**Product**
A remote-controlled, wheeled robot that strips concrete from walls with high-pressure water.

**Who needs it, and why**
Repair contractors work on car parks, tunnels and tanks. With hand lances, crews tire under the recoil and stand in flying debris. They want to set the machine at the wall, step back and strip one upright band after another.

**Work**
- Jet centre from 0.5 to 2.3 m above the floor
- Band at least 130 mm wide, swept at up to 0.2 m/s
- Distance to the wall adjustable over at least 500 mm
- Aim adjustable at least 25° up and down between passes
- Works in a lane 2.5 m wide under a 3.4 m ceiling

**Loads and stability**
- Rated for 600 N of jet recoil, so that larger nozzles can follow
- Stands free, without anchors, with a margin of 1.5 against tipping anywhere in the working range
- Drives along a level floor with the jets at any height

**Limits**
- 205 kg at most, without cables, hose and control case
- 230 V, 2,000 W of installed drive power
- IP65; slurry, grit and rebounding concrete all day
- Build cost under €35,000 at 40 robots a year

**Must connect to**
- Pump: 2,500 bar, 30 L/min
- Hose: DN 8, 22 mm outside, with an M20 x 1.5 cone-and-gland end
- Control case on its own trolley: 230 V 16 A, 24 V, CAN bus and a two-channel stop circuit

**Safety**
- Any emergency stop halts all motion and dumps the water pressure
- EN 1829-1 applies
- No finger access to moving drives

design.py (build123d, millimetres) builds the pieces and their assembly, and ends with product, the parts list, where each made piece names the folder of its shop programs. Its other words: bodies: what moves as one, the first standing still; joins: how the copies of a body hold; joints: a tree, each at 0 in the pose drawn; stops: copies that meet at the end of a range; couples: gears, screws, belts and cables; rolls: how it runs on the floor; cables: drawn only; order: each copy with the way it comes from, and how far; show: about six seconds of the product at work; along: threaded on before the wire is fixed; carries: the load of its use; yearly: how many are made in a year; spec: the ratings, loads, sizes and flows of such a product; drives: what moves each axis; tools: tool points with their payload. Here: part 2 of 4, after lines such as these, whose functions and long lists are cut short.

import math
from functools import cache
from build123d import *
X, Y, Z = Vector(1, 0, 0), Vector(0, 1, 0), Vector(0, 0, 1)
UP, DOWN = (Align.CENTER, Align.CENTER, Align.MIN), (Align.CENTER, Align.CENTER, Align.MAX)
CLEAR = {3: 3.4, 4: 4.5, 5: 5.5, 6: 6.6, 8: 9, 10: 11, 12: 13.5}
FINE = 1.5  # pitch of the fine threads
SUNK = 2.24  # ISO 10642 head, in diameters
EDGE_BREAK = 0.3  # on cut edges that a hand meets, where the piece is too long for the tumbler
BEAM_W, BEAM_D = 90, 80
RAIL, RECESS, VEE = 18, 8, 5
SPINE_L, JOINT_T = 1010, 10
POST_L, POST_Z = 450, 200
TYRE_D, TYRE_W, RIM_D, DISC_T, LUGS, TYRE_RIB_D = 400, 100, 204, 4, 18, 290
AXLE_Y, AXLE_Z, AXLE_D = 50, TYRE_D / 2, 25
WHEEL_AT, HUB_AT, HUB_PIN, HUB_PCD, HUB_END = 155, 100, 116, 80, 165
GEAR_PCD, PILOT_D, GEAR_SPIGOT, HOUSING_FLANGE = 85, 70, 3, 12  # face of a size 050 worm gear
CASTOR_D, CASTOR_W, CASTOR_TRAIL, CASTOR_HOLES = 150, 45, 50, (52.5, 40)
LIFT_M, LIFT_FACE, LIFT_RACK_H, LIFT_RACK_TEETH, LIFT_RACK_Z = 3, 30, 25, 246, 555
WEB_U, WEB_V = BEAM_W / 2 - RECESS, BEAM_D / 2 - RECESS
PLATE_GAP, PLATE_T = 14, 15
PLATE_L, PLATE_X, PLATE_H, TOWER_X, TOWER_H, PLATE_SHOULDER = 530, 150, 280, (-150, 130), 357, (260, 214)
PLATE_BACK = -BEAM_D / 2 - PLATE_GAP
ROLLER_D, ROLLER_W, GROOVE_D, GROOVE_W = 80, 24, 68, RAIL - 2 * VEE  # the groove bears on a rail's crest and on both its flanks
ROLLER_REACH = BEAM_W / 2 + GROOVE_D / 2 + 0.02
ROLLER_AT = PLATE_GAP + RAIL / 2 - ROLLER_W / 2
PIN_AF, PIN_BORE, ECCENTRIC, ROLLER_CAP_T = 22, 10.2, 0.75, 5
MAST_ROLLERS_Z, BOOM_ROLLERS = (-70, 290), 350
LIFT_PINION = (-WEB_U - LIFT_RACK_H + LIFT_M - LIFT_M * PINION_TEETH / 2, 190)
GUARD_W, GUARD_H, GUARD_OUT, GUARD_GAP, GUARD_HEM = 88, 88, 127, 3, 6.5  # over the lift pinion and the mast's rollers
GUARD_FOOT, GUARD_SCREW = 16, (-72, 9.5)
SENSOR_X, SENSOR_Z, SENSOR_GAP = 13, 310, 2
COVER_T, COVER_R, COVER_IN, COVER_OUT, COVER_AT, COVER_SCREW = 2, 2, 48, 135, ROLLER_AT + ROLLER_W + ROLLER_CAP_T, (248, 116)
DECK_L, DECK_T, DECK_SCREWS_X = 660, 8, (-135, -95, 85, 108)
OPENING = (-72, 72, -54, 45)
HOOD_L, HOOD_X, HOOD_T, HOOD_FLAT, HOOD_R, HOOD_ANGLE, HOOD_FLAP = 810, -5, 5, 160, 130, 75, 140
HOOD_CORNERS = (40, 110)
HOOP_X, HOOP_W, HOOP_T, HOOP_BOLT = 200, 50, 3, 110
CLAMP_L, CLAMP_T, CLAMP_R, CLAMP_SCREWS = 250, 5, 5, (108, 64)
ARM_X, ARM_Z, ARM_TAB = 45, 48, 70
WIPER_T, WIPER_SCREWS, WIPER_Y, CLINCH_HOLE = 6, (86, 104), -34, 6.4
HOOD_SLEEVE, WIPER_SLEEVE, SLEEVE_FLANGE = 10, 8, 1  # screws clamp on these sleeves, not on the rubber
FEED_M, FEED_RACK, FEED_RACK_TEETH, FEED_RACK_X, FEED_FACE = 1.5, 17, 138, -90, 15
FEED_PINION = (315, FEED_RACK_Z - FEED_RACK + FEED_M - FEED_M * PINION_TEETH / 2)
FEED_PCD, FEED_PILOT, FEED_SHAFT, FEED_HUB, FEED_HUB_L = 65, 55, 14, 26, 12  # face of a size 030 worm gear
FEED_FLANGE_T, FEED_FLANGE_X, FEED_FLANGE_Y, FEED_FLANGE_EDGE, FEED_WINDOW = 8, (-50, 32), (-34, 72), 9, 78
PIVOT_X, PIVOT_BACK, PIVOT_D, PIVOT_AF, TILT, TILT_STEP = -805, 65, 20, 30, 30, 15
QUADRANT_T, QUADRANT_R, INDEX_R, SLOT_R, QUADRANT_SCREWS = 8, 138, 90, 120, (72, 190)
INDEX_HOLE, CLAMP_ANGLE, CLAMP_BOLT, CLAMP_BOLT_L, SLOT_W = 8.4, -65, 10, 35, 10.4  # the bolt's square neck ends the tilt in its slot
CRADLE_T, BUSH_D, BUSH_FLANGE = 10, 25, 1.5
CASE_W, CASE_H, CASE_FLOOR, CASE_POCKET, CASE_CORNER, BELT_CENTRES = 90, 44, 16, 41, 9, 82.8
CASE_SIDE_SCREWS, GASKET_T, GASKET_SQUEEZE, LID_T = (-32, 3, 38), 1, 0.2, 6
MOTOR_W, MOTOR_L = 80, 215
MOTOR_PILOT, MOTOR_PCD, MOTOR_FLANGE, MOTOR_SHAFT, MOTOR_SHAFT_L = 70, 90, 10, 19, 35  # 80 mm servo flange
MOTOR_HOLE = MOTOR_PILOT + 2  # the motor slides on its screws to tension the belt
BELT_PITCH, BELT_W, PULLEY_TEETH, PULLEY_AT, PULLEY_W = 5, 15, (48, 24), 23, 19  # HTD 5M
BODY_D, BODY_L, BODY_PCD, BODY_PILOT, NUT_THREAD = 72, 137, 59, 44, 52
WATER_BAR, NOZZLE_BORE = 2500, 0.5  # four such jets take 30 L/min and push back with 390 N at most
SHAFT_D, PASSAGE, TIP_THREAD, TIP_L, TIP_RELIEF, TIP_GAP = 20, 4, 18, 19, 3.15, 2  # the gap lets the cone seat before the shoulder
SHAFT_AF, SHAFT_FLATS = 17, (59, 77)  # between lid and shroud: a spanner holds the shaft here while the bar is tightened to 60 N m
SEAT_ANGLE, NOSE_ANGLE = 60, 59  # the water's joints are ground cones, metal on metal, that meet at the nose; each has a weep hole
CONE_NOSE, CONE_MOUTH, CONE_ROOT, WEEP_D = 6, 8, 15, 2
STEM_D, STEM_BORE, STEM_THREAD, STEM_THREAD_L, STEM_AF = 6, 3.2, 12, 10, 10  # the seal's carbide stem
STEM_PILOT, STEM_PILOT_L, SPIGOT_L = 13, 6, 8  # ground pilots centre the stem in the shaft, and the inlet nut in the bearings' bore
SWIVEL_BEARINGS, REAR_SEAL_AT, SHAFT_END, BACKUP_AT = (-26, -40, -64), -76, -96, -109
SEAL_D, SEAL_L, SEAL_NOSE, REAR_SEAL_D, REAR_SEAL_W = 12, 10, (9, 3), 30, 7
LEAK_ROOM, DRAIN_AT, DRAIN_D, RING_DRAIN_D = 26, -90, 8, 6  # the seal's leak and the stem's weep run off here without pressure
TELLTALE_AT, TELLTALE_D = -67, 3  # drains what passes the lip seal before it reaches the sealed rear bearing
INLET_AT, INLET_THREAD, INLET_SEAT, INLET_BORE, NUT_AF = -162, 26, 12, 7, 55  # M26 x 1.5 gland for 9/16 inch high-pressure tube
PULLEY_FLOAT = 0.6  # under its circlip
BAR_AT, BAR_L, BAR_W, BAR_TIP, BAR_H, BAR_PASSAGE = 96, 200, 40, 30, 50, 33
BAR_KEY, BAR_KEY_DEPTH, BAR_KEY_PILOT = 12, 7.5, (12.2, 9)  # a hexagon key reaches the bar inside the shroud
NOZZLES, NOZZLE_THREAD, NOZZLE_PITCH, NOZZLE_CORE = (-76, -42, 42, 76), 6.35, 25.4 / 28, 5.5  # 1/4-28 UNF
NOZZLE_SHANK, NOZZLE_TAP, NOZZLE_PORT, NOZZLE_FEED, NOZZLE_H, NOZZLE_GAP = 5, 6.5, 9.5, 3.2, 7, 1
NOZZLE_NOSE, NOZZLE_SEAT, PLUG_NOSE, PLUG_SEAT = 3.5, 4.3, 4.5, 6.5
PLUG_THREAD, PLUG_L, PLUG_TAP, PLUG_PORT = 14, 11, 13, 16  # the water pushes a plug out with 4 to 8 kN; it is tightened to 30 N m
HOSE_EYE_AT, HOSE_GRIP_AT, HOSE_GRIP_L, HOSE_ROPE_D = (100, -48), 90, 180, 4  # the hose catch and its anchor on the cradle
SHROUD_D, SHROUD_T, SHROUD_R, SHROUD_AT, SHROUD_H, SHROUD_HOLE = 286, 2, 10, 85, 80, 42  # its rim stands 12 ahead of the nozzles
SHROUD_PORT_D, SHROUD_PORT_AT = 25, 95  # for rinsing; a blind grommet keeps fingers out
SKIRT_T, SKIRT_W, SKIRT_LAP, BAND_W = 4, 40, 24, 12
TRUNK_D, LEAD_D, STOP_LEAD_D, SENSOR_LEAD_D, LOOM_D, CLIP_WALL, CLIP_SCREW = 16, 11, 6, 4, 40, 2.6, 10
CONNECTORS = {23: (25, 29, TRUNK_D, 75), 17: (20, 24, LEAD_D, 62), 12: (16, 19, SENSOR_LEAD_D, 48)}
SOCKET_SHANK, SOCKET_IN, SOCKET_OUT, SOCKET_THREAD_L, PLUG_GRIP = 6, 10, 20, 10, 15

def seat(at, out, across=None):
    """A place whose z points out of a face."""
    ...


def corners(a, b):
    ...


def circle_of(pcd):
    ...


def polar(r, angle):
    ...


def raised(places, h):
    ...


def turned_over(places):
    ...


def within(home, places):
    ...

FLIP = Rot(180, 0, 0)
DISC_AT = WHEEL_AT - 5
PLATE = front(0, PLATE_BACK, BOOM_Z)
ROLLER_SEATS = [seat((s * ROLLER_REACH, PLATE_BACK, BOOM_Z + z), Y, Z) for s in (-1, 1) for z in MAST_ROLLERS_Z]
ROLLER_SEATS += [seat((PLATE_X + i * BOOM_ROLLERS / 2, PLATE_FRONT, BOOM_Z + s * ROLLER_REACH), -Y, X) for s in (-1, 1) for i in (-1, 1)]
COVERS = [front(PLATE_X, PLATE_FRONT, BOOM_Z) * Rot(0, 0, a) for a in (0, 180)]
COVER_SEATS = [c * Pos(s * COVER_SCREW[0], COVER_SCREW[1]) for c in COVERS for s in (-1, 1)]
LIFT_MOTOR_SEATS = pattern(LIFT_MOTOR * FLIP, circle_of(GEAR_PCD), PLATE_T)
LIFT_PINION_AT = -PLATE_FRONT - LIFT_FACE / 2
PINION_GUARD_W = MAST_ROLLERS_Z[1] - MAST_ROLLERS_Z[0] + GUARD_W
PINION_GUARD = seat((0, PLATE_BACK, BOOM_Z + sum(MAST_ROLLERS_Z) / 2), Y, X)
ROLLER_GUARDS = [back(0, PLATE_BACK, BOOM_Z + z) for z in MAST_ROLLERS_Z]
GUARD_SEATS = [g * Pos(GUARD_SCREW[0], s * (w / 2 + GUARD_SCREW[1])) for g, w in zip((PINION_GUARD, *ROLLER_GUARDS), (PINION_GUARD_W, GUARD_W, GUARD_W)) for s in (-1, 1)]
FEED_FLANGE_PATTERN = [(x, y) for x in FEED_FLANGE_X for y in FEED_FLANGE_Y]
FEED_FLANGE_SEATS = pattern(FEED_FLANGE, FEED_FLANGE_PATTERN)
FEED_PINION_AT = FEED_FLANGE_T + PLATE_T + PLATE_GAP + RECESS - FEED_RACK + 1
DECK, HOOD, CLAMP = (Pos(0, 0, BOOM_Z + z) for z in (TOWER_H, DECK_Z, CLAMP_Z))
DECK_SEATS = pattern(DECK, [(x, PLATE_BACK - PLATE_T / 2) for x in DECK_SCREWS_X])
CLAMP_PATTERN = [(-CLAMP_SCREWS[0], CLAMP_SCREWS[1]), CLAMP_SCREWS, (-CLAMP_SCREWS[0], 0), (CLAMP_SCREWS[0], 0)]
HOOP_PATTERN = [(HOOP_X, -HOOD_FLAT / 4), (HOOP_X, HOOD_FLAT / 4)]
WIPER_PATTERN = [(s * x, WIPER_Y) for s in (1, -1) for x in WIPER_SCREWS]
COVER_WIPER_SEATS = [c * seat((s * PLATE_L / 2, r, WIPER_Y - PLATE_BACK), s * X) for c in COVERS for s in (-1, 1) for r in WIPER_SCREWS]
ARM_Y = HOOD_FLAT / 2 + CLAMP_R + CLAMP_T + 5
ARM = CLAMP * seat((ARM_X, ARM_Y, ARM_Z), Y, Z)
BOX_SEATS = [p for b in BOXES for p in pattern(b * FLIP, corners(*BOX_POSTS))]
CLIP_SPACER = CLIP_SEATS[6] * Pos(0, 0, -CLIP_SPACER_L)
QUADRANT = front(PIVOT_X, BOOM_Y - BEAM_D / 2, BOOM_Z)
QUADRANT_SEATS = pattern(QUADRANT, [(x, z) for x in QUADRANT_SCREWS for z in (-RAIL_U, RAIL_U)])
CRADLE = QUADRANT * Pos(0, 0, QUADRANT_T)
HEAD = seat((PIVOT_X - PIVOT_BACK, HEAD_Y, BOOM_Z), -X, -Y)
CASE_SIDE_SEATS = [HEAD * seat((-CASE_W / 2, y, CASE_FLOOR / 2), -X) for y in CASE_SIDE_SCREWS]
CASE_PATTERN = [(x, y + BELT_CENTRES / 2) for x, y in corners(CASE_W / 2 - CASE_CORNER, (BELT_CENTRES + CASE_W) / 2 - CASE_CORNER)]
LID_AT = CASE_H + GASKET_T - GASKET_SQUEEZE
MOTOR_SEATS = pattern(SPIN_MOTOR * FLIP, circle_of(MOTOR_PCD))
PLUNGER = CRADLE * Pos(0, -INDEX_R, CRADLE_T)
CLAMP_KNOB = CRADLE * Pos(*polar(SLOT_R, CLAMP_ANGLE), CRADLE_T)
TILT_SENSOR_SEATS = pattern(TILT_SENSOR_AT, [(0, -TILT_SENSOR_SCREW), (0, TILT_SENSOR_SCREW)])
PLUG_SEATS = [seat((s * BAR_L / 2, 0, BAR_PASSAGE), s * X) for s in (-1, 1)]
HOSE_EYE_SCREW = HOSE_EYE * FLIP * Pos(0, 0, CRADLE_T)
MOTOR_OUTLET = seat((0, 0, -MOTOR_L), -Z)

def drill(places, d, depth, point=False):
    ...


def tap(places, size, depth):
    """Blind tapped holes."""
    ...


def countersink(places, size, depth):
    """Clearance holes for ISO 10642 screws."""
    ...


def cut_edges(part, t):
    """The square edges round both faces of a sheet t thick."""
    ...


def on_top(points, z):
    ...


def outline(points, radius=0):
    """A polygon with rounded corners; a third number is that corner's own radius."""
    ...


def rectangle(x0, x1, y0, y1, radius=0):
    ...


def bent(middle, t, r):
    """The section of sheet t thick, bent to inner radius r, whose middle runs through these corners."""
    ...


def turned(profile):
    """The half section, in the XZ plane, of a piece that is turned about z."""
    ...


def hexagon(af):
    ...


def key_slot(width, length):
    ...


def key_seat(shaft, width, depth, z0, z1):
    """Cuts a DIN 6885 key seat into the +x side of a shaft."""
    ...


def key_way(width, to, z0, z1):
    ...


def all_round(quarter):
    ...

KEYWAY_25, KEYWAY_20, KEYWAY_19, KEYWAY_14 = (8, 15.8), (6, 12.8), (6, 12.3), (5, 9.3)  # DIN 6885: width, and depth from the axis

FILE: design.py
# ---------------------------------------------------------------- carriage

def make_carriage_plate():
    left, right, half = PLATE_X - PLATE_L / 2, PLATE_X + PLATE_L / 2, PLATE_H / 2
    shoulder = [(PLATE_SHOULDER[0], half, 10), PLATE_SHOULDER, (TOWER_X[1], PLATE_SHOULDER[1], 30)]  # carries the box
    side = [(left, -half), (right, -half), (right, half), *shoulder, (TOWER_X[1], TOWER_H, 3), (TOWER_X[0], TOWER_H, 3), (TOWER_X[0], half), (left, half - 35, 20)]
    with BuildPart() as plate:
        extrude(outline(side, 12), PLATE_T)
        drill(on_top([LIFT_PINION], PLATE_T), PILOT_D, PLATE_T)
        drill(on_top([FEED_PINION], PLATE_T), FEED_WINDOW, PLATE_T)
        drill(within(PLATE, LIFT_MOTOR_SEATS), CLEAR[8], PLATE_T)
        countersink(within(PLATE, raised(BOX_SEATS[4:], PLATE_T)), 5, PLATE_T)
        drill(within(PLATE, ROLLER_SEATS), 10, PLATE_T)
        drill(within(PLATE, COVER_SEATS + FEED_FLANGE_SEATS), 6, PLATE_T)
        drill(on_top([(-SENSOR_X, SENSOR_Z), (SENSOR_X, SENSOR_Z)], PLATE_T), 12, PLATE_T)
        drill(within(PLATE, GUARD_SEATS + [CLIP_SPACER]), 5, PLATE_T)
        tap(within(PLATE, DECK_SEATS), 6, 15)
    return plate.part


def make_feed_flange():
    """Lets the stand-off drive come off from behind, with the boom in place."""
    (x0, x1), (y0, y1), edge = FEED_FLANGE_X, FEED_FLANGE_Y, FEED_FLANGE_EDGE
    with BuildPart() as flange:
        extrude(rectangle(x0 - edge, x1 + edge, y0 - edge, y1 + edge, edge), FEED_FLANGE_T)
        drill(on_top([(0, 0)], FEED_FLANGE_T), FEED_HUB, FEED_FLANGE_T)
        drill(on_top([(0, 0)], FEED_FLANGE_T), FEED_PILOT, GEAR_SPIGOT + 0.5)
        drill(on_top(circle_of(FEED_PCD) + FEED_FLANGE_PATTERN, FEED_FLANGE_T), CLEAR[6], FEED_FLANGE_T)
    return flange.part


GROOVE_MOUTH = GROOVE_W + ROLLER_D - GROOVE_D
ROLLER_SEAT = 34.91  # tight on two 6202 bearings
ROLLER = [(ROLLER_SEAT, 0, 0.5), (ROLLER_D, 0, 0.5), (ROLLER_D, (ROLLER_W - GROOVE_MOUTH) / 2), (GROOVE_D, (ROLLER_W - GROOVE_W) / 2), (GROOVE_D, (ROLLER_W + GROOVE_W) / 2),
          (ROLLER_D, (ROLLER_W + GROOVE_MOUTH) / 2), (ROLLER_D, ROLLER_W, 0.5), (ROLLER_SEAT, ROLLER_W, 0.5), (ROLLER_SEAT, ROLLER_W - 11), (30, ROLLER_W - 11), (30, 11), (ROLLER_SEAT, 11)]
PIN_L = ROLLER_AT + ROLLER_W - 0.3
PIN = [(0, 0), (26, 0, 2.5), (26, ROLLER_AT - 1, 2.5), (20, ROLLER_AT - 1), (20, ROLLER_AT), (15, ROLLER_AT), (15, PIN_L, 0.5), (0, PIN_L)]
ROLLER_CAP = [(10.5, 0), (21, 0, 0.3), (21, ROLLER_CAP_T, 0.5), (10.5, ROLLER_CAP_T)]  # clamps the inner rings
COVER_SPACER = [(CLEAR[6], 0), (14, 0, 0.5), (14, COVER_AT, 0.5), (CLEAR[6], COVER_AT)]
BOLT_WINDOW = 17.5  # covers and guards pass over the roller bolts' heads


def make_roller():
    with BuildPart() as roller:
        revolve(turned(ROLLER))
    return roller.part


def make_roller_cap():
    with BuildPart() as cap:
        revolve(turned(ROLLER_CAP))
    return cap.part


def make_eccentric_pin():
    with BuildPart() as pin:
        revolve(turned(PIN))
        extrude(hexagon(PIN_AF), PIN_L, mode=Mode.INTERSECT)
        drill([Pos(-ECCENTRIC, 0, PIN_L)], PIN_BORE, PIN_L)
    return pin.part


def make_roller_cover(deburred=True):
    """A tray, open toward the boom; the origin is on the plate, level with the boom's middle."""
    face, end, edge, reach = COVER_AT + COVER_T / 2, PLATE_L / 2 - COVER_T / 2, COVER_OUT - COVER_T / 2, COVER_R + COVER_T + 2
    with BuildPart() as cover:
        extrude(Plane.XZ.offset(-COVER_IN) * bent([(-end, 1), (-end, face), (end, face), (end, 1)], COVER_T, COVER_R), COVER_IN - COVER_OUT + reach)
        extrude(Plane.YZ * bent([(COVER_IN, face), (edge, face), (edge, 1)], COVER_T, COVER_R), PLATE_L / 2 - reach, both=True)
        drill(on_top([(s * BOOM_ROLLERS / 2, ROLLER_REACH) for s in (-1, 1)], COVER_AT + COVER_T), BOLT_WINDOW, COVER_T)
        if deburred:
            chamfer(cut_edges(cover, COVER_T), EDGE_BREAK)
        drill(on_top([(s * COVER_SCREW[0], COVER_SCREW[1]) for s in (-1, 1)], COVER_AT + COVER_T), CLEAR[6], COVER_T)
        drill(within(COVERS[0], COVER_WIPER_SEATS[:4]), CLINCH_HOLE, COVER_T)
    return cover.part


def guard(width, height, hem):
    """A hat on the carriage plate, shut at the end away from the mast. The origin is on the mast's middle; a finger's tip finds no way in."""
    wall, crown, foot, reach = (width - COVER_T) / 2, height - COVER_T / 2, width / 2 + GUARD_FOOT, COVER_R + COVER_T + 2
    start, end, edge = reach - GUARD_OUT, COVER_T / 2 - GUARD_OUT, -BEAM_W / 2 - GUARD_GAP
    extrude(Plane.YZ.offset(start) * bent([(-foot, COVER_T / 2), (-wall, COVER_T / 2), (-wall, crown), (wall, crown), (wall, COVER_T / 2), (foot, COVER_T / 2)], COVER_T, COVER_R), edge - start)
    extrude(Plane.XZ * bent([(edge, crown), (end, crown), (end, hem)], COVER_T, COVER_R), width / 2 - reach, both=True)


def make_pinion_guard(deburred=True):
    """Covers the lift pinion's mesh and both rollers beside the rack."""
    half = LIFT_FACE / 2 + GUARD_GAP
    with BuildPart() as hat:
        guard(PINION_GUARD_W, GUARD_H, GUARD_HEM)
        extrude(Plane.XZ * rectangle(-WEB_U - LIFT_RACK_H - GUARD_GAP, 0, -PLATE_BACK - half, -PLATE_BACK + half, 2), PINION_GUARD_W, both=True, mode=Mode.SUBTRACT)  # the rack passes here
        if deburred:
            chamfer(cut_edges(hat, COVER_T), EDGE_BREAK)
        drill(within(PINION_GUARD, raised(GUARD_SEATS[:2], COVER_T)), CLEAR[5], COVER_T)
    return hat.part


def make_roller_guard():
    with BuildPart() as hat:
        guard(GUARD_W, COVER_AT + COVER_T, 1)
        drill([Pos(-ROLLER_REACH, 0, COVER_AT + COVER_T)], BOLT_WINDOW, COVER_T)
        drill(within(ROLLER_GUARDS[0], raised(GUARD_SEATS[2:4], COVER_T)), CLEAR[5], COVER_T)
    return hat.part


def make_cover_spacer():
    with BuildPart() as spacer:
        revolve(turned(COVER_SPACER))
    return spacer.part


def make_deck():
    with BuildPart() as deck:
        extrude(rectangle(HOOD_X - DECK_L / 2, HOOD_X + DECK_L / 2, -HOOD_FLAT / 2, HOOD_FLAT / 2, 25), DECK_T)
        extrude(rectangle(*OPENING, 3), DECK_T, mode=Mode.SUBTRACT)
        extrude(rectangle(HOOD_X - DECK_L / 2 + 30, TOWER_X[0] - 15, -50, 50, 20), DECK_T, mode=Mode.SUBTRACT)
        countersink(within(DECK, raised(DECK_SEATS, DECK_T)), 6, DECK_T)
        drill(on_top(CLAMP_PATTERN + HOOP_PATTERN, DECK_T), 6, DECK_T)
    return deck.part


def arch(under, t):
    """The section of a sheet that lies so far above the hood's underside."""
    r = HOOD_R + under
    reach = (r + t / 2) * math.tan(math.radians(HOOD_ANGLE / 2))
    knee = Vector(HOOD_FLAT / 2 + reach, under + t / 2)
    hem = knee + Vector(polar(reach + HOOD_FLAP, -HOOD_ANGLE))
    return Plane.YZ * bent([(-hem.X, hem.Y), (-knee.X, knee.Y), (knee.X, knee.Y), (hem.X, hem.Y)], t, r)


# On the underside of each flap, where it leaves the curve; y runs down the flap
FLAPS = [Rot(0, 0, a) * Pos(0, HOOD_FLAT / 2, -HOOD_R) * Rot(-HOOD_ANGLE, 0, 0) * Pos(0, 0, HOOD_R) for a in (0, 180)]
HOOP_BOLTS = [flap * Pos(s * HOOP_X, HOOP_BOLT) for flap, s in zip(FLAPS, (1, -1))]


def hem_corners(part, x):
    return part.edges().filter_by(GeomType.LINE).filter_by(lambda e: abs(e.center().X - x) < 0.01).sort_by(Axis.Z)[:2]


def make_hood():
    """A flat rubber mat, which its weight and the hoop hold in this curve."""
    with BuildPart() as hood:
        extrude(Pos(HOOD_X, 0, 0) * arch(0, HOOD_T), HOOD_L / 2, both=True)
        for side, radius in zip((-1, 1), HOOD_CORNERS):
            fillet(hem_corners(hood, HOOD_X + side * HOOD_L / 2), radius)
        extrude(rectangle(*OPENING, 3), HOOD_T, mode=Mode.SUBTRACT)
        drill(on_top(CLAMP_PATTERN + HOOP_PATTERN, HOOD_T) + raised(HOOP_BOLTS, HOOD_T), HOOD_SLEEVE - 0.3, HOOD_T)
    return hood.part


def make_hood_hoop(deburred=True):
    with BuildPart() as hoop:
        extrude(Pos(HOOP_X, 0, 0) * arch(HOOD_T, HOOP_T), HOOP_W / 2, both=True)
        for side in (-1, 1):
            fillet(hem_corners(hoop, HOOP_X + side * HOOP_W / 2), 15)
        if deburred:
            chamfer(cut_edges(hoop, HOOP_T), EDGE_BREAK)
        drill(on_top(HOOP_PATTERN, HOOD_T + HOOP_T) + raised(HOOP_BOLTS, HOOD_T + HOOP_T), CLEAR[6], HOOP_T)
    return hoop.part


def make_hood_clamp():
    """Holds the hood round the mast, and carries the wipers and the cable arm."""
    tab = ARM_Y - CLAMP_T / 2
    with BuildPart() as clamp:
        extrude(rectangle(-CLAMP_L / 2, CLAMP_L / 2, -HOOD_FLAT / 2, HOOD_FLAT / 2, 15), CLAMP_T)
        extrude(Plane.YZ.offset(ARM_X) * bent([(OPENING[3], CLAMP_T / 2), (tab, CLAMP_T / 2), (tab, ARM_Z + ARM_TAB / 2)], CLAMP_T, CLAMP_R), ARM_TAB / 2, both=True)
        fillet(clamp.edges().filter_by(Axis.Y).group_by(Axis.Z)[-1], 20)
        extrude(rectangle(*OPENING, 3), CLAMP_T, mode=Mode.SUBTRACT)
        drill(on_top(CLAMP_PATTERN, CLAMP_T), CLEAR[6], CLAMP_T)
        drill(on_top(WIPER_PATTERN, CLAMP_T), 5, CLAMP_T)
        drill(within(CLAMP, [ARM]), CLEAR[10], CLAMP_T)
    return clamp.part


def make_wiper():
    """Its notch follows the V edge of a front rail."""
    tip, fore, aft = BEAM_W / 2 + 0.2, -BEAM_D / 2, RAIL - BEAM_D / 2
    notch = [(tip - VEE + 1, aft - 1), (tip, aft - VEE), (tip, fore + VEE), (tip - VEE + 1, fore + 1), (tip + 2, fore + 1)]
    with BuildPart() as wiper:
        extrude(outline([*notch, (tip + 14, WIPER_Y - 14), (WIPER_SCREWS[1] + 10, WIPER_Y - 14, 6), (WIPER_SCREWS[1] + 10, aft + 3, 6), (tip - VEE + 1, aft + 3)]), WIPER_T)
        drill(on_top(WIPER_PATTERN[:2], WIPER_T), WIPER_SLEEVE, WIPER_T)
    return wiper.part


# ---------------------------------------------------------------- head

def make_quadrant():
    half, spread = BEAM_W / 2 + 5, TILT + 9
    with BuildPart() as quadrant:
        with BuildSketch():
            add(rectangle(-half + 5, QUADRANT_SCREWS[1] + 22, -half, half, 18))
            with BuildLine():
                rim = CenterArc((0, 0), QUADRANT_R, -90 - spread, 90 + CLAMP_ANGLE + 2 * spread)
                Polyline(rim @ 1, (QUADRANT_R + 10, -half), (0, 0), (-half + 5, -half / 2), rim @ 0)
            make_face()
            with BuildLine(mode=Mode.PRIVATE):
                track = CenterArc((0, 0), SLOT_R, CLAMP_ANGLE - TILT + 1, 2 * TILT - 2)
            SlotArc(track, SLOT_W, mode=Mode.SUBTRACT)
            with PolarLocations(SLOT_R, 2, CLAMP_ANGLE - TILT, 2 * TILT, endpoint=True):
                RectangleRounded(SLOT_W + 0.6, CLAMP_BOLT, 0.8, mode=Mode.SUBTRACT)
        extrude(amount=QUADRANT_T)
        drill([Pos(0, 0, QUADRANT_T)], 16.1, QUADRANT_T)
        drill(on_top([polar(INDEX_R, a - 90) for a in range(-TILT, TILT + 1, TILT_STEP)], QUADRANT_T), INDEX_HOLE, QUADRANT_T)
        countersink(within(QUADRANT, raised(QUADRANT_SEATS, QUADRANT_T)), 8, QUADRANT_T)
    return quadrant.part


CLAMP_HOLE = CLAMP_BOLT + 0.1


def make_cradle():
    nose, low, high = -PIVOT_BACK - CASE_H, -CASE_W / 2 - 2, CASE_SIDE_SCREWS[-1] + 16
    lobe = [(*polar(QUADRANT_R + 6, CLAMP_ANGLE - 3), 16), (*polar(SLOT_R + 6, CLAMP_ANGLE + 11), 16)]
    lug = [(HOSE_EYE_AT[0] + 24, HOSE_EYE_AT[1] + side, 20) for side in (-15, 15)]
    side = [(nose, low), (-45, low, 20), (-20, -INDEX_R - 20, 16), *lobe, *lug, (36, 25, 30), (-50, high, 30), (nose, high)]
    with BuildPart() as cradle:
        extrude(outline(side, 8), CRADLE_T)
        drill([Pos(0, 0, CRADLE_T)], BUSH_D, CRADLE_T)
        drill(within(CRADLE, [PLUNGER]), 16, CRADLE_T)
        drill(within(CRADLE, [CLAMP_KNOB]), CLAMP_HOLE, CRADLE_T)
        countersink(within(CRADLE, raised(CASE_SIDE_SEATS, CRADLE_T)), 8, CRADLE_T)
        countersink(within(CRADLE, [HOSE_EYE_SCREW]), 10, CRADLE_T)
    return cradle.part


PIVOT_HEAD = CRADLE_T + BUSH_FLANGE + 0.1
PIVOT_BUSH = [(PIVOT_D, 0.3, 0.3), (BUSH_D + 0.04, 0.3, 0.5), (BUSH_D + 0.04, CRADLE_T), (34, CRADLE_T), (34, CRADLE_T + BUSH_FLANGE), (PIVOT_D, CRADLE_T + BUSH_FLANGE, 0.5)]
PIVOT_PIN = [(0, -34), (16, -34, 1.5), (16, 0), (PIVOT_D - 0.05, 0, 0.3), (PIVOT_D - 0.05, PIVOT_HEAD), (36, PIVOT_HEAD, 2.5), (36, PIVOT_HEAD + 6, 2.5), (0, PIVOT_HEAD + 6)]


def make_pivot_bush():
    with BuildPart() as bush:
        revolve(turned(PIVOT_BUSH))
    return bush.part


def make_pivot_pin():
    with BuildPart() as pin:
        revolve(turned(PIVOT_PIN))
        extrude(hexagon(PIVOT_AF), 40, both=True, mode=Mode.INTERSECT)
    return pin.part


def case_outline():
    return rectangle(-CASE_W / 2, CASE_W / 2, -CASE_W / 2, BELT_CENTRES + CASE_W / 2, CASE_CORNER)


def belt_room():
    return Pos(0, BELT_CENTRES / 2) * Rot(0, 0, 90) * key_slot(2 * CASE_POCKET, BELT_CENTRES + 2 * CASE_POCKET)


def make_belt_case():
    with BuildPart() as case:
        extrude(case_outline(), CASE_H)
        extrude(Plane.XY.offset(CASE_FLOOR) * belt_room(), CASE_H, mode=Mode.SUBTRACT)
        drill([Pos(0, 0, CASE_FLOOR)], BODY_PILOT, CASE_FLOOR)
        drill(on_top(circle_of(BODY_PCD), CASE_FLOOR), CLEAR[6], CASE_FLOOR)
        drill([Pos(0, BELT_CENTRES, CASE_FLOOR)], MOTOR_HOLE, CASE_FLOOR)
        tap(within(HEAD, MOTOR_SEATS), 5, 11)
        tap(on_top(CASE_PATTERN, CASE_H), 6, 16)
        tap(within(HEAD, CASE_SIDE_SEATS), 8, 14)
        tap(within(HEAD, TILT_SENSOR_SEATS), 4, 8)
    return case.part


def make_case_gasket():
    with BuildPart() as gasket:
        extrude(case_outline() - belt_room(), GASKET_T)
        drill(on_top(CASE_PATTERN, GASKET_T), 7, GASKET_T)
    return gasket.part


def make_case_lid():
    with BuildPart() as lid:
        extrude(case_outline(), LID_T)
        drill([Pos(0, 0, LID_T)], 40, LID_T)  # 20 x 40 x 6 lip seal
        drill(on_top(CASE_PATTERN, LID_T), CLEAR[6], LID_T)
    return lid.part


def cone(wide, narrow, angle=SEAT_ANGLE):
    """The length of a cone between two diameters."""
    return (wide - narrow) / 2 / math.tan(math.radians(angle / 2))


def weep_hole(outside, z, x=0):
    return seat((x, -outside / 2, z), -Y)


def cone_seats(floors, mouth, bore):
    with Locations(*floors):
        Cone(bore / 2, mouth / 2, cone(mouth, bore), align=DOWN, mode=Mode.SUBTRACT)


# The swivel and its seals. One shaft runs from the seal's stem to the nozzle bar
BEARING_D, BEARING_W = 47, 14  # 7204 and 6204
JOURNAL, LAND, SLIP_BORE, SPIGOT_D = SHAFT_D + 0.01, SHAFT_D - 0.02, SHAFT_D + 0.05, BEARING_D - 0.02
BEARINGS_BACK, BEARINGS_FRONT = SWIVEL_BEARINGS[2], SWIVEL_BEARINGS[0] + BEARING_W
BORE_END, NUT_START, NUT_END = BACKUP_AT - SPIGOT_L, BACKUP_AT - SPIGOT_L - 5, 2 - BODY_L
SWIVEL_BODY = [(NUT_THREAD, -BODY_L), (BODY_D, -BODY_L, 2), (BODY_D, 0, 0.5), (BODY_PILOT - 0.04, 0), (BODY_PILOT - 0.04, 4, 0.5), (35, 4, 0.5), (35, -3), (31, -3), (31, BEARINGS_FRONT),
               (BEARING_D, BEARINGS_FRONT), (BEARING_D, BORE_END, 0.6), (NUT_THREAD - FINE, BORE_END), (NUT_THREAD - FINE, NUT_START + 1.5), (NUT_THREAD, NUT_START + 1.5)]
COLLAR = (BEARINGS_BACK + BEARING_W, SWIVEL_BEARINGS[1])
SHAFT_GROOVE = (17, 14, 16.65)  # O-ring 17 x 2: it keeps the grease in, and turns the seal sleeve
PULLEY_GROOVE = (19, *(PULLEY_AT + PULLEY_W + PULLEY_FLOAT + z for z in (0, 1.3)))  # DIN 471 20
TIP_AT = BAR_AT - TIP_GAP
TIP_GROOVE = (TIP_THREAD - 2.3, TIP_AT, TIP_AT + TIP_RELIEF)
TIP_NOSE = TIP_AT + TIP_L + cone(CONE_ROOT, CONE_NOSE, NOSE_ANGLE)
TIP_CONE = [(CONE_ROOT, TIP_AT + TIP_L), (CONE_NOSE, TIP_NOSE)]
STEM_END, PILOT_END = BACKUP_AT - SEAL_L - 2, SHAFT_END + STEM_PILOT_L
STEM_CORE, STEM_TAP, STEM_SEAT = STEM_THREAD - FINE, PILOT_END + STEM_THREAD_L + 1, PILOT_END + STEM_THREAD_L + 4
SWIVEL_SHAFT = [(STEM_PILOT, SHAFT_END, 0.3), (LAND, SHAFT_END, 1), (LAND, BEARINGS_BACK), (JOURNAL, BEARINGS_BACK), (JOURNAL, COLLAR[0]), (27, COLLAR[0], 0.3), (27, COLLAR[1], 0.3),
                (JOURNAL, COLLAR[1]), (JOURNAL, BEARINGS_FRONT), (LAND, BEARINGS_FRONT),
                *(corner for d, z0, z1 in (SHAFT_GROOVE, PULLEY_GROOVE) for corner in ((LAND, z0), (d, z0), (d, z1), (LAND, z1))),
                (LAND, TIP_AT, 0.5), TIP_GROOVE[:2], TIP_GROOVE[::2], (TIP_THREAD, TIP_GROOVE[2]), (TIP_THREAD, TIP_AT + TIP_L - (TIP_THREAD - CONE_ROOT) / 2), *TIP_CONE, (PASSAGE, TIP_NOSE),
                (PASSAGE, STEM_SEAT + cone(CONE_MOUTH, PASSAGE)), (CONE_MOUTH, STEM_SEAT), (STEM_CORE, STEM_SEAT), (STEM_CORE, STEM_TAP), (STEM_THREAD, STEM_TAP), (STEM_THREAD, PILOT_END), (STEM_PILOT, PILOT_END)]
SHAFT_KEY = (PULLEY_AT + 1, PULLEY_AT + PULLEY_W - 2)
BEARING_SPACER = [(41, COLLAR[0], 0.3), (BEARING_D - 0.1, COLLAR[0], 0.5), (BEARING_D - 0.1, COLLAR[1], 0.5), (41, COLLAR[1], 0.3)]
SEAL_SLEEVE = [(SLIP_BORE, BEARINGS_FRONT, 0.8), (25, BEARINGS_FRONT, 0.5), (25, PULLEY_AT, 0.5), (SLIP_BORE, PULLEY_AT, 0.3)]
BACKUP_D, BACKUP_BORE, BACKUP_ROOM, BACKUP_WEB, LEAK_FLOOR = BEARING_D - 0.06, STEM_D + 0.3, STEM_AF + 3, 6, SHAFT_END - 2.5
DRAIN_GROOVE, TELLTALE_GROOVE = (41, DRAIN_AT - 5, DRAIN_AT + 5), (44, TELLTALE_AT - 3)  # they lead to the body's holes however the ring is turned

BACKUP_RING = [(BACKUP_BORE, BACKUP_AT), (BACKUP_D, BACKUP_AT, 0.5), (BACKUP_D, DRAIN_GROOVE[1]), DRAIN_GROOVE[:2], DRAIN_GROOVE[::2], (BACKUP_D, DRAIN_GROOVE[2]), (BACKUP_D, TELLTALE_GROOVE[1], 0.5),
               TELLTALE_GROOVE, (TELLTALE_GROOVE[0], BEARINGS_BACK, 0.3), (38, BEARINGS_BACK), (38, REAR_SEAL_AT + REAR_SEAL_W), (REAR_SEAL_D, REAR_SEAL_AT + REAR_SEAL_W, 0.5), (REAR_SEAL_D, REAR_SEAL_AT),
               (LEAK_ROOM, REAR_SEAL_AT), (LEAK_ROOM, LEAK_FLOOR), (BACKUP_ROOM, LEAK_FLOOR), (BACKUP_ROOM, BACKUP_AT + BACKUP_WEB), (BACKUP_BORE, BACKUP_AT + BACKUP_WEB)]
SEAL_AT, CONE_SEAT, NUT_HEXAGON = BACKUP_AT - SEAL_L, INLET_AT + 20, (INLET_AT + 3, -BODY_L - 2)
INLET_NUT = [(INLET_THREAD, INLET_AT), (42, INLET_AT, 1), (42, NUT_HEXAGON[0]), (64, NUT_HEXAGON[0], 5), (64, NUT_HEXAGON[1], 5), (NUT_THREAD - 2.3, NUT_HEXAGON[1]), (NUT_THREAD - 2.3, NUT_END), (NUT_THREAD, NUT_END),
             (NUT_THREAD, NUT_START, 1.2), (SPIGOT_D, NUT_START), (SPIGOT_D, BACKUP_AT, 0.6), (SEAL_D, BACKUP_AT, 0.8), (SEAL_D, SEAL_AT), (INLET_BORE, SEAL_AT),
             (INLET_BORE, CONE_SEAT + cone(INLET_SEAT, INLET_BORE)), (INLET_SEAT, CONE_SEAT), (INLET_THREAD - FINE, CONE_SEAT), (INLET_THREAD - FINE, INLET_AT + 16), (INLET_THREAD, INLET_AT + 16)]
TIP_CORE, TIP_TAP, TIP_HOLE = TIP_THREAD - FINE, TIP_L - TIP_GAP + 2, TIP_NOSE - BAR_AT - cone(CONE_MOUTH, CONE_NOSE)  # the bar's socket, from its back
SHROUD_SPACER = [(CLEAR[6], 0), (14, 0, 0.5), (14, SHROUD_AT - LID_AT - LID_T, 0.5), (CLEAR[6], SHROUD_AT - LID_AT - LID_T)]


def make_swivel_body():
    with BuildPart() as body:
        revolve(turned(SWIVEL_BODY))
        tap(on_top(circle_of(BODY_PCD), 0), 6, 11)
        drill([weep_hole(BODY_D, DRAIN_AT)], DRAIN_D, BODY_D / 2)
        drill([weep_hole(BODY_D, TELLTALE_AT)], TELLTALE_D, BODY_D / 2)
    return body.part


def make_swivel_shaft():
    with BuildPart() as shaft:
        revolve(turned(SWIVEL_SHAFT))
        key_seat(SHAFT_D, KEYWAY_20[0], 3.5, *SHAFT_KEY)
        with Locations(*[(s * (SHAFT_AF + SHAFT_D) / 2, 0, SHAFT_FLATS[0]) for s in (-1, 1)]):
            Box(SHAFT_D, SHAFT_D, SHAFT_FLATS[1] - SHAFT_FLATS[0], align=UP, mode=Mode.SUBTRACT)
        drill([weep_hole(SHAFT_D, (STEM_TAP + STEM_SEAT) / 2)], WEEP_D, SHAFT_D / 2)  # opens on the wet side of the rear lip seal
    return shaft.part


def make_bearing_spacer():
    with BuildPart() as spacer:
        revolve(turned(BEARING_SPACER))
    return spacer.part


def make_seal_sleeve():
    with BuildPart() as sleeve:
        revolve(turned(SEAL_SLEEVE))
    return sleeve.part


def make_backup_ring():
    with BuildPart() as ring:
        revolve(turned(BACKUP_RING))
        for z, d in ((DRAIN_AT, RING_DRAIN_D), (TELLTALE_AT, TELLTALE_D)):
            drill([Rot(0, 0, a) * weep_hole(BEARING_D, z) for a in range(0, 360, 90)], d, (BEARING_D - SHAFT_D) / 2)
    return ring.part


def make_inlet_nut():
    with BuildPart() as nut:
        revolve(turned(INLET_NUT))
        extrude(hexagon(NUT_AF), INLET_AT, mode=Mode.INTERSECT)
        drill([weep_hole(NUT_AF, CONE_SEAT - 2)], WEEP_D, NUT_AF / 2)
    return nut.part


def make_nozzle_bar():
    ports, hub = on_top([(x, 0) for x in NOZZLES], BAR_H), [Location() * FLIP]
    weeps = [weep_hole(BAR_W, (TIP_TAP + TIP_HOLE) / 2), *(weep_hole(BAR_W, BAR_PASSAGE, s * (BAR_L - PLUG_TAP - PLUG_PORT) / 2) for s in (-1, 1)),
             *(Rot(0, 0, 180) * weep_hole(BAR_W, BAR_H - (NOZZLE_TAP + NOZZLE_PORT) / 2, x) for x in NOZZLES)]
    with BuildPart() as bar:
        extrude(outline(all_round([(BAR_L / 2, BAR_TIP / 2), (BAR_W / 2, BAR_W / 2)]), 3), BAR_H)
        drill(PLUG_SEATS[:1], PASSAGE, BAR_L)
        drill(hub, PASSAGE, BAR_PASSAGE, point=True)
        drill(ports, NOZZLE_FEED, BAR_H - BAR_PASSAGE)
        for places, thread, length, core, depth, mouth, bore in ((hub, TIP_THREAD, TIP_TAP, TIP_CORE, TIP_HOLE, CONE_MOUTH, PASSAGE),
                                                                (PLUG_SEATS, PLUG_THREAD, PLUG_TAP, PLUG_THREAD - FINE, PLUG_PORT, PLUG_SEAT, PASSAGE),
                                                                (ports, NOZZLE_THREAD, NOZZLE_TAP, NOZZLE_CORE, NOZZLE_PORT, NOZZLE_SEAT, NOZZLE_FEED)):
            drill(places, core, depth)
            drill(places, thread, length)
            cone_seats(raised(places, -depth), mouth, bore)
        drill(weeps, WEEP_D, BAR_W / 2)
        drill([Pos(0, 0, BAR_H)], *BAR_KEY_PILOT)
        socket(BAR_KEY, BAR_H, BAR_KEY_DEPTH)
    return bar.part


def make_shroud():
    wall = (SHROUD_D - SHROUD_T) / 2
    with BuildPart() as shroud:
        revolve(Plane.XZ * bent([(SHROUD_HOLE / 2, SHROUD_T / 2), (wall, SHROUD_T / 2), (wall, SHROUD_H)], SHROUD_T, SHROUD_R))
        drill(on_top(CASE_PATTERN, SHROUD_T), CLEAR[6], SHROUD_T)
        drill(on_top([polar(100, a) for a in (-150, -90, -30)], SHROUD_T), 10, SHROUD_T)  # vents, too small for a finger
        drill(on_top([(SHROUD_PORT_AT, 0)], SHROUD_T), SHROUD_PORT_D, SHROUD_T)
    return shroud.part


def make_shroud_spacer():
    with BuildPart() as spacer:
        revolve(turned(SHROUD_SPACER))
    return spacer.part


SKIRT_ANGLE, SKIRT_SQUEEZE = 359, 0.4
SKIRT_R = SHROUD_D / 2 - SKIRT_SQUEEZE


def make_skirt():
    with BuildPart() as skirt:
        revolve(Plane.XZ * rectangle(SKIRT_R, SKIRT_R + SKIRT_T, 0, SKIRT_W), revolution_arc=SKIRT_ANGLE)
    return skirt.part


# ---------------------------------------------------------------- bought parts

def socket(af, top, depth):
    extrude(Plane.XY.offset(top) * hexagon(af), -depth, mode=Mode.SUBTRACT)


def shank(d, length):
    return [(0, -length), (d, -length, min(0.12 * d, 0.6))]


@cache
def cap_screw(d, length):
    head, key = {4: (7, 3), 5: (8.5, 4), 6: (10, 5), 8: (13, 6), 10: (16, 8)}[d]
    with BuildPart() as screw:
        revolve(turned([*shank(d, length), (d, 0), (head, 0), (head, d, d / 10), (0, d)]))
        socket(key, d, 0.55 * d)
    return screw.part


@cache
def button_screw(d, length):
    head, key = {3: (5.7, 2), 4: (7.6, 2.5), 5: (9.5, 3), 6: (10.5, 4), 8: (14, 5)}[d]
    with BuildPart() as screw:
        revolve(turned([*shank(d, length), (d, 0), (head, 0), (head, 0.08 * d), (0.9 * head, 0.22 * d), (0.68 * head, 0.42 * d), (0.4 * head, 0.55 * d), (0, 0.55 * d)]))
        socket(key, 0.55 * d, 0.33 * d)
    return screw.part


@cache
def sunk_screw(d, length):
    with BuildPart() as screw:
        revolve(turned([*shank(d, length), (d, (1 - SUNK) * d / 2), (SUNK * d, 0), (0, 0)]))
        socket({5: 3, 6: 4, 8: 5, 10: 6}[d], 0, 0.44 * d)
    return screw.part


@cache
def set_screw(d, length):
    with BuildPart() as screw:
        revolve(turned([*shank(d, length), (d, 0), (0, 0)]))
        socket(d / 2, 0, 0.4 * length)
    return screw.part


def hex_head(af, z0, z1):
    with BuildPart() as head:
        revolve(turned([(0, z0), (1.16 * af, z0, 0.07 * af), (1.16 * af, z1, 0.07 * af), (0, z1)]))
        extrude(Plane.XY.offset(z0) * hexagon(af), z1 - z0, mode=Mode.INTERSECT)
    return head.part


@cache
def hex_bolt(d, length):
    af, height = {8: (13, 5.3), 10: (16, 6.4)}[d]
    with BuildPart() as bolt:
        revolve(turned([*shank(d, length), (d, 0), (0, 0)]))
        add(hex_head(af, 0, height))
    return bolt.part


@cache
def lock_nut(d):
    af, height, whole = {6: (10, 5.2, 7), 8: (13, 6.8, 9.2), 10: (16, 8.4, 11.4), 16: (24, 14.8, 19.6)}[d]
    with BuildPart() as nut:
        add(hex_head(af, 0, height))
        revolve(turned([(0, height), (0.94 * af, height), (0.8 * af, whole), (0, whole)]))
        drill([Pos(0, 0, whole)], d, whole)
    return nut.part


@cache
def ring(bore, outside, width, edge=0):
    with BuildPart() as part:
        revolve(turned([(d, z, edge) if edge else (d, z) for d, z in ((bore, 0), (outside, 0), (outside, width), (bore, width))]))
    return part.part


BEARINGS = {6202: (15, 21.4, 35, 11), 6204: (20, 28.6, 47, 14), 6205: (25, 33.6, 52, 15)}


@cache
def inner_ring(number):
    bore, split, _, width = BEARINGS[number]
    with BuildPart() as part:
        revolve(turned([(bore, 0, 0.3), (split, 0), (split, width), (bore, width, 0.3)]))
    return part.part


@cache
def outer_ring(number):
    _, split, outside, width = BEARINGS[number]
    with BuildPart() as part:
        revolve(turned([(split + 0.5, 0), (outside, 0, 0.3), (outside, width, 0.3), (split + 0.5, width)]))
    return part.part


@cache
def lip_seal(bore, outside, width):
    """Its open side, at z = 0, faces what it holds back."""
    lip, rim = bore - 0.6, outside + 0.2
    with BuildPart() as seal:
        revolve(turned([(lip, 1), (bore + 3, 1), (bore + 3, width - 2), (outside - 3, width - 2), (outside - 3, 0), (rim, 0, 0.5), (rim, width, 0.5), (bore + 1, width), (lip, width - 2)]))
    return seal.part


def o_ring(bore, cord):
    with BuildPart() as seal:
        Torus((bore + cord) / 2, cord / 2)
    return seal.part


def clinch_nut(d):
    with BuildPart() as nut:
        revolve(turned([(d, -0.9), (CLINCH_HOLE, -0.9), (CLINCH_HOLE, 0), (8.7, 0), (8.7, 2), (d, 2)]))
    return nut.part


@cache
def flanged_sleeve(bore, outside, length):
    with BuildPart() as sleeve:
        revolve(turned([(bore, 0), (outside, 0), (outside, length), (outside + 6, length), (outside + 6, length + SLEEVE_FLANGE), (bore, length + SLEEVE_FLANGE)]))
    return sleeve.part


SHOULDER_THREAD = 13


def shoulder_screw(d, length):
    """ISO 7379, with an M8 thread."""
    with BuildPart() as screw:
        revolve(turned([*shank(8, length + SHOULDER_THREAD), (8, -length), (d - 0.03, -length, 0.2), (d - 0.03, 0), (16, 0), (16, 7, 0.6), (0, 7)]))
        socket(5, 7, 4)
    return screw.part


@cache
def dowel(d, length):
    with BuildPart() as pin:
        revolve(turned([(0, 0), (d, 0, d / 10), (d, length, d / 10), (0, length)]))
    return pin.part


@cache
def key(width, height, length):
    """DIN 6885 A, on its seat's floor."""
    with BuildPart() as part:
        extrude(key_slot(width - 0.02, length - 0.1), height)
    return part.part


def key_place(shaft, depth, z0, z1):
    return seat((shaft / 2 - depth, 0, (z0 + z1) / 2), X, Z)


def circlip(groove, width, lug):
    """DIN 471: widest at its back, with a lug for the pliers on each side of the gap."""
    with BuildPart() as clip:
        with BuildSketch():
            with Locations((-width / 4, 0)):
                Circle(groove / 2 + 0.75 * width)
            with Locations(*[((groove + lug) / 2 - 0.5, s * (lug / 2 + 0.7)) for s in (-1, 1)]):
                Circle(lug / 2)
                Circle(1, mode=Mode.SUBTRACT)
            Circle(groove / 2, mode=Mode.SUBTRACT)
            add(rectangle(0, groove, -1, 1), mode=Mode.SUBTRACT)
        extrude(amount=1.2)
    return clip.part


def make_tyre():
    r, w, bead = TYRE_D / 2, TYRE_W / 2, RIM_D / 2
    with BuildPart() as tyre:
        revolve(Plane.XZ * outline([(bead, -32), (bead + 12, -32), (bead + 22, -w, 20), (r, -w, 36), (r, w, 36), (bead + 22, w, 20), (bead + 12, 32), (bead, 32)]))
        with Locations(*[Rot(0, 0, (k + 0.25 * s) * 360 / LUGS) * Pos(r + 12, 0, s * 34) * Rot(0, -s * 28, 0) * Rot(s * 24, 0, 0) for k in range(LUGS) for s in (-1, 1)]):
            Box(44, 16, 74, mode=Mode.SUBTRACT)
        add(Pos(0, 0, -w - 1.5) * ring(TYRE_RIB_D - 5, TYRE_RIB_D + 5, TYRE_W + 3, 1))
    return tyre.part


def make_rim():
    disc = DISC_AT - WHEEL_AT
    with BuildPart() as rim:
        revolve(turned([(40, disc), (RIM_D - 24, disc), (RIM_D - 6, disc - 9), (RIM_D - 6, -35), (RIM_D + 22, -35), (RIM_D + 22, -32), (RIM_D, -32), (RIM_D, 32), (RIM_D + 22, 32), (RIM_D + 22, 35),
                        (RIM_D - 6, 35), (RIM_D - 6, disc + DISC_T + 9), (RIM_D - 24, disc + DISC_T), (40, disc + DISC_T)]))
        drill(on_top(circle_of(HUB_PCD), disc + DISC_T), CLEAR[10], DISC_T)
    return rim.part


CASTOR_TOP, CASTOR_AXLE = 6, POST_Z - JOINT_T - CASTOR_D / 2


def make_castor_top():
    with BuildPart() as top:
        extrude(rectangle(-67.5, 67.5, -55, 55, 12), CASTOR_TOP)
        revolve(turned([(0, CASTOR_TOP), (76, CASTOR_TOP), (76, 13), (30, 13), (30, 24.2), (44, 24.2), (44, 28), (0, 28)]))
        drill(on_top(corners(*CASTOR_HOLES), CASTOR_TOP), CLEAR[10], CASTOR_TOP)
    return top.part


def make_castor_fork():
    inside = CASTOR_W / 2 + 3
    with BuildPart() as fork:
        revolve(turned([(30.1, 13.1), (84, 13.1, 2), (84, 24.1), (30.1, 24.1)]))
        with BuildSketch(Plane.YZ):
            add(outline([(32, 22), (-34, 22), (-CASTOR_TRAIL - 22, CASTOR_AXLE + 18, 15), (-CASTOR_TRAIL + 8, CASTOR_AXLE + 18, 15)]))
        extrude(amount=inside + 4, both=True)
        with Locations((0, 0, 24.1)):
            Box(2 * inside, 300, 200, align=UP, mode=Mode.SUBTRACT)
        drill([Pos(0, 0, 25)], 30.1, 12)
        with Locations(seat((0, -CASTOR_TRAIL, CASTOR_AXLE), X)):
            Cylinder(10, 2 * inside)
            Cylinder(8, 2 * inside + 22)
    return fork.part


def make_castor_wheel():
    w = CASTOR_W / 2
    with BuildPart() as wheel:
        revolve(turned([(20.1, -w - 2.8), (44, -w - 2.8), (48, -8), (CASTOR_D - 30, -8), (CASTOR_D - 24, -w), (CASTOR_D, -w, 5), (CASTOR_D, w, 5), (CASTOR_D - 24, w), (CASTOR_D - 30, 8), (48, 8), (44, w + 2.8), (20.1, w + 2.8)]))
    return wheel.part


# Worm gearmotors: wheel housing, its width, worm offset, worm height, motor, motor start, motor end, cap end, and the mounting face
WHEEL_GEAR = dict(d=104, width=100, offset=50, height=58, motor=110, start=110, end=335, cap=385, pilot=PILOT_D, pcd=GEAR_PCD, screw=8)
LIFT_GEAR = dict(d=104, width=96, offset=50, height=62, motor=120, start=70, end=300, cap=360, pilot=PILOT_D, pcd=GEAR_PCD, screw=8)
FEED_GEAR = dict(d=78, width=70, offset=30, height=46, motor=88, start=50, end=170, cap=205, pilot=FEED_PILOT, pcd=FEED_PCD, screw=6)
GLAND_L = 22


def gear_case(d, width, offset, height, motor, start, end, cap, pilot, pcd, screw, hand=1):
    """It lies on its flange at z = 0, with the motor along +x."""
    worm = seat((0, hand * offset, height), X)
    neck = 0.55 * d
    with BuildPart() as case:
        Cylinder(pilot / 2 - 0.02, GEAR_SPIGOT, align=DOWN)
        revolve(turned([(0, 0), (d, 0, 1), (d, 16), (d - 8, 20), (d - 8, width - 6), (d - 2, width - 6), (d - 2, width + 2, 1), (d - 22, width + 2), (d - 28, width + 8), (0, width + 8)]))
        revolve(worm * turned([(0, -d / 2 - 2), (neck - 18, -d / 2 - 2), (neck - 18, -d / 2 - 8), (neck, -d / 2 - 8, 2), (neck, start - 34), (motor - 14, start - 12), (motor + 2, start - 12, 1), (motor + 2, start, 1), (motor, start),
                               (motor, end, 1), (motor - 8, end), (motor - 8, cap, 5), (20, cap), (20, cap + GLAND_L, 3), (LEAD_D + 0.2, cap + GLAND_L), (LEAD_D + 0.2, cap), (0, cap)]), Axis(worm.position, X))
        with Locations(*on_top([polar(d / 2 - 6.5, a) for a in range(0, 360, 90)], width + 2)):
            Cylinder(3.5, 3, align=UP)
        tap(turned_over(on_top(circle_of(pcd), 0)), screw, 2 * screw + 2)
    return case.part


def gear_room(d, depth, groove):
    revolve(turned([(0, -10), (d, -10), (d, groove - 0.05), (d + 6, groove - 0.05), (d + 6, groove + 8.05), (d, groove + 8.05), (d, depth), (0, depth)]), mode=Mode.SUBTRACT)


def gear_collar(d, groove):
    return [(d - 0.06, groove), (d + 5.9, groove), (d + 5.9, groove + 8), (d - 0.06, groove + 8)]


def wheel_gear_case(hand):
    with BuildPart() as case:
        add(gear_case(**WHEEL_GEAR, hand=hand))
        gear_room(42, 84, 30)
    return case.part


def make_wheel_gear_output():
    with BuildPart() as sleeve:
        revolve(turned([(AXLE_D, 5, 0.6), (41.94, 5), *gear_collar(42, 30), (41.94, 82), (AXLE_D, 82)]))
        key_way(*KEYWAY_25, 5, 82)
    return sleeve.part


def make_lift_gear_case():
    with BuildPart() as case:
        add(gear_case(**LIFT_GEAR))
        gear_room(35, 80, 20)
    return case.part


LIFT_KEY = (-LIFT_PINION_AT - LIFT_FACE + 2, -LIFT_PINION_AT - 3)


def make_lift_gear_output():
    end = -LIFT_PINION_AT - LIFT_FACE + 0.5
    with BuildPart() as shaft:
        revolve(turned([(0, end), (AXLE_D - 0.02, end, 0.6), (AXLE_D - 0.02, -LIFT_PINION_AT), (34.94, -LIFT_PINION_AT), *gear_collar(35, 20), (34.94, 78), (0, 78)]))
        key_seat(AXLE_D, 8, 4, *LIFT_KEY)
        tap([Pos(0, 0, end) * FLIP], 10, 20)
    return shaft.part


def make_feed_gear_case():
    with BuildPart() as case:
        add(gear_case(**FEED_GEAR))
        gear_room(20, 60, 16)
    return case.part


FEED_SHOULDER = FEED_HUB_L - FEED_PINION_AT
FEED_KEY = (FEED_SHOULDER - 23, FEED_SHOULDER - 3)


def make_feed_gear_output():
    end = -FEED_PINION_AT - FEED_FACE
    with BuildPart() as shaft:
        revolve(turned([(0, end), (FEED_SHAFT - 0.02, end, 0.5), (FEED_SHAFT - 0.02, FEED_SHOULDER), (19.94, FEED_SHOULDER), *gear_collar(20, 16), (19.94, 58), (0, 58)]))
        key_seat(FEED_SHAFT, KEYWAY_14[0], 3, *FEED_KEY)
    return shaft.part


MOTOR_PLUG = (-12, MOTOR_W / 2 + 38, 22 - MOTOR_L)


def make_spin_motor():
    half = MOTOR_W / 2
    with BuildPart() as motor:
        extrude(rectangle(-half, half, -half, half, 8), -18)
        extrude(outline(all_round([(half - 1, half - 10), (half - 10, half - 1)])), 45 - MOTOR_L)
        extrude(Plane.XY.offset(45 - MOTOR_L) * rectangle(-half, half, -half, half, 8), -45)
        for x, y in corners(half, half):
            extrude(Pos(x, y, -MOTOR_FLANGE) * rectangle(-15, 15, -15, 15, 6), -MOTOR_L, mode=Mode.SUBTRACT)  # room for the screws
        Cylinder(MOTOR_PILOT / 2, 3, align=UP)
        with Locations(seat((MOTOR_PLUG[0], half, MOTOR_PLUG[2]), Y)):
            Cylinder(11, MOTOR_PLUG[1] - half, align=UP)
        with Locations(Pos(MOTOR_PLUG)):
            Sphere(13)
            Cylinder(10, 50, align=DOWN)
        drill([Pos(MOTOR_PLUG) * Pos(0, 0, -50) * FLIP], LEAD_D + 0.2, 20)
        drill([MOTOR_OUTLET], CONNECTORS[12][0], SOCKET_IN + 2)
        revolve(turned([(0, -150), (46, -150), (46, -29.95), (20, -29.95), (20, 3), (0, 3)]), mode=Mode.SUBTRACT)
        drill(on_top(circle_of(MOTOR_PCD), 0), CLEAR[6], MOTOR_FLANGE)
    return motor.part


MOTOR_KEY = (MOTOR_SHAFT_L - 19, MOTOR_SHAFT_L - 3)


def make_spin_rotor():
    with BuildPart() as rotor:
        revolve(turned([(0, -149.95), (45, -149.95), (45, -30), (19.94, -30), (19.94, 3), (MOTOR_SHAFT - 0.02, 3), (MOTOR_SHAFT - 0.02, MOTOR_SHAFT_L, 0.5), (0, MOTOR_SHAFT_L)]))
        key_seat(MOTOR_SHAFT, KEYWAY_19[0], 3.5, *MOTOR_KEY)
    return rotor.part


def pulley_radius(teeth):
    return teeth * BELT_PITCH / (2 * math.pi) - 0.57


def toothed(teeth):
    r = pulley_radius(teeth)
    with BuildPart() as wheel:
        Cylinder(r, PULLEY_W, align=UP)
        with PolarLocations(r - 0.6, teeth):
            Cylinder(1.55, PULLEY_W, align=UP, mode=Mode.SUBTRACT)
    return wheel.part


def make_swivel_pulley():
    with BuildPart() as wheel:
        add(toothed(PULLEY_TEETH[0]))
        drill([Pos(0, 0, PULLEY_W)], SHAFT_D + 0.02, PULLEY_W)
        key_way(*KEYWAY_20, 0, PULLEY_W)
    return wheel.part


PULLEY_HUB, PULLEY_HUB_L = 31, 14
PULLEY_SET_SCREW = seat((-PULLEY_HUB / 2, 0, -PULLEY_HUB_L / 2), -X)


def make_motor_pulley():
    with BuildPart() as wheel:
        add(toothed(PULLEY_TEETH[1]))
        Cylinder(PULLEY_HUB / 2, PULLEY_HUB_L, align=DOWN)
        with Locations((0, 0, 0), (0, 0, PULLEY_W - 1.2)):
            Cylinder(pulley_radius(PULLEY_TEETH[1]) + 2.5, 1.2, align=UP)
        drill([Pos(0, 0, PULLEY_W)], MOTOR_SHAFT, PULLEY_W + PULLEY_HUB_L)
        key_way(*KEYWAY_19, -PULLEY_HUB_L, PULLEY_W)
        drill([PULLEY_SET_SCREW], 4, PULLEY_HUB / 2)
    return wheel.part


def make_belt():
    def loop(grow):
        big, small = (pulley_radius(teeth) + grow for teeth in PULLEY_TEETH)
        lean = math.degrees(math.asin((big - small) / BELT_CENTRES))
        with BuildSketch() as shape:
            with BuildLine():
                low = CenterArc((0, 0), big, 180 - lean, 180 + 2 * lean)
                high = CenterArc((0, BELT_CENTRES), small, lean, 180 - 2 * lean)
                Line(low @ 1, high @ 0)
                Line(high @ 1, low @ 0)
            make_face()
        return shape.sketch

    with BuildPart() as belt:
        extrude(loop(1.75) - loop(0.02), BELT_W)
    return belt.part


def make_seal_stem():
    """Its ground pilot centres it in the shaft, and its cone seats there."""
    pilot, shoulder, nose = STEM_PILOT - 0.005, SHAFT_END - 1, STEM_SEAT + cone(CONE_MOUTH, CONE_NOSE)
    with BuildPart() as stem:
        revolve(turned([(0, STEM_END), (STEM_D, STEM_END, 0.3), (STEM_D, shoulder), (pilot, shoulder, 0.3), (pilot, PILOT_END - 1, 0.3), (STEM_THREAD - 2.3, PILOT_END - 1),
                        (STEM_THREAD - 2.3, PILOT_END + 1), (STEM_THREAD, PILOT_END + 1), (STEM_THREAD, PILOT_END + STEM_THREAD_L, 0.8), (10, PILOT_END + STEM_THREAD_L),
                        (10, nose - cone(10, CONE_NOSE, NOSE_ANGLE)), (CONE_NOSE, nose), (0, nose)]))
        add(hex_head(STEM_AF, BACKUP_AT + BACKUP_WEB + 1, shoulder))
        drill([Pos(0, 0, nose)], STEM_BORE, nose - STEM_END)
    return stem.part


def make_pressure_seal():
    """A gap seal: the water that creeps along the stem keeps the two apart. An O-ring on its nose seals it in the nut."""
    bore, outside = STEM_D + 0.02, SEAL_D - 0.04
    with BuildPart() as seal:
        revolve(turned([(bore, SEAL_AT), (SEAL_NOSE[0], SEAL_AT, 0.3), (SEAL_NOSE[0], SEAL_AT + SEAL_NOSE[1]), (outside, SEAL_AT + SEAL_NOSE[1]), (outside, BACKUP_AT), (bore, BACKUP_AT, 0.3)]))
    return seal.part


def make_nozzle():
    nose, feed = -NOZZLE_PORT - cone(NOZZLE_SEAT, NOZZLE_NOSE), NOZZLE_FEED - 0.1
    with BuildPart() as nozzle:
        revolve(turned([(0, nose), (NOZZLE_NOSE, nose), (5, nose + cone(5, NOZZLE_NOSE, NOSE_ANGLE)), (5, -NOZZLE_SHANK), (NOZZLE_THREAD, -NOZZLE_SHANK, 0.4), (NOZZLE_THREAD, NOZZLE_GAP), (0, NOZZLE_GAP)]))
        add(hex_head(10, NOZZLE_GAP, NOZZLE_H))
        revolve(turned([(0, nose), (feed, nose), (feed, 2), (NOZZLE_BORE, 4), (NOZZLE_BORE, 5), (2, NOZZLE_H), (0, NOZZLE_H)]), mode=Mode.SUBTRACT)
    return nozzle.part
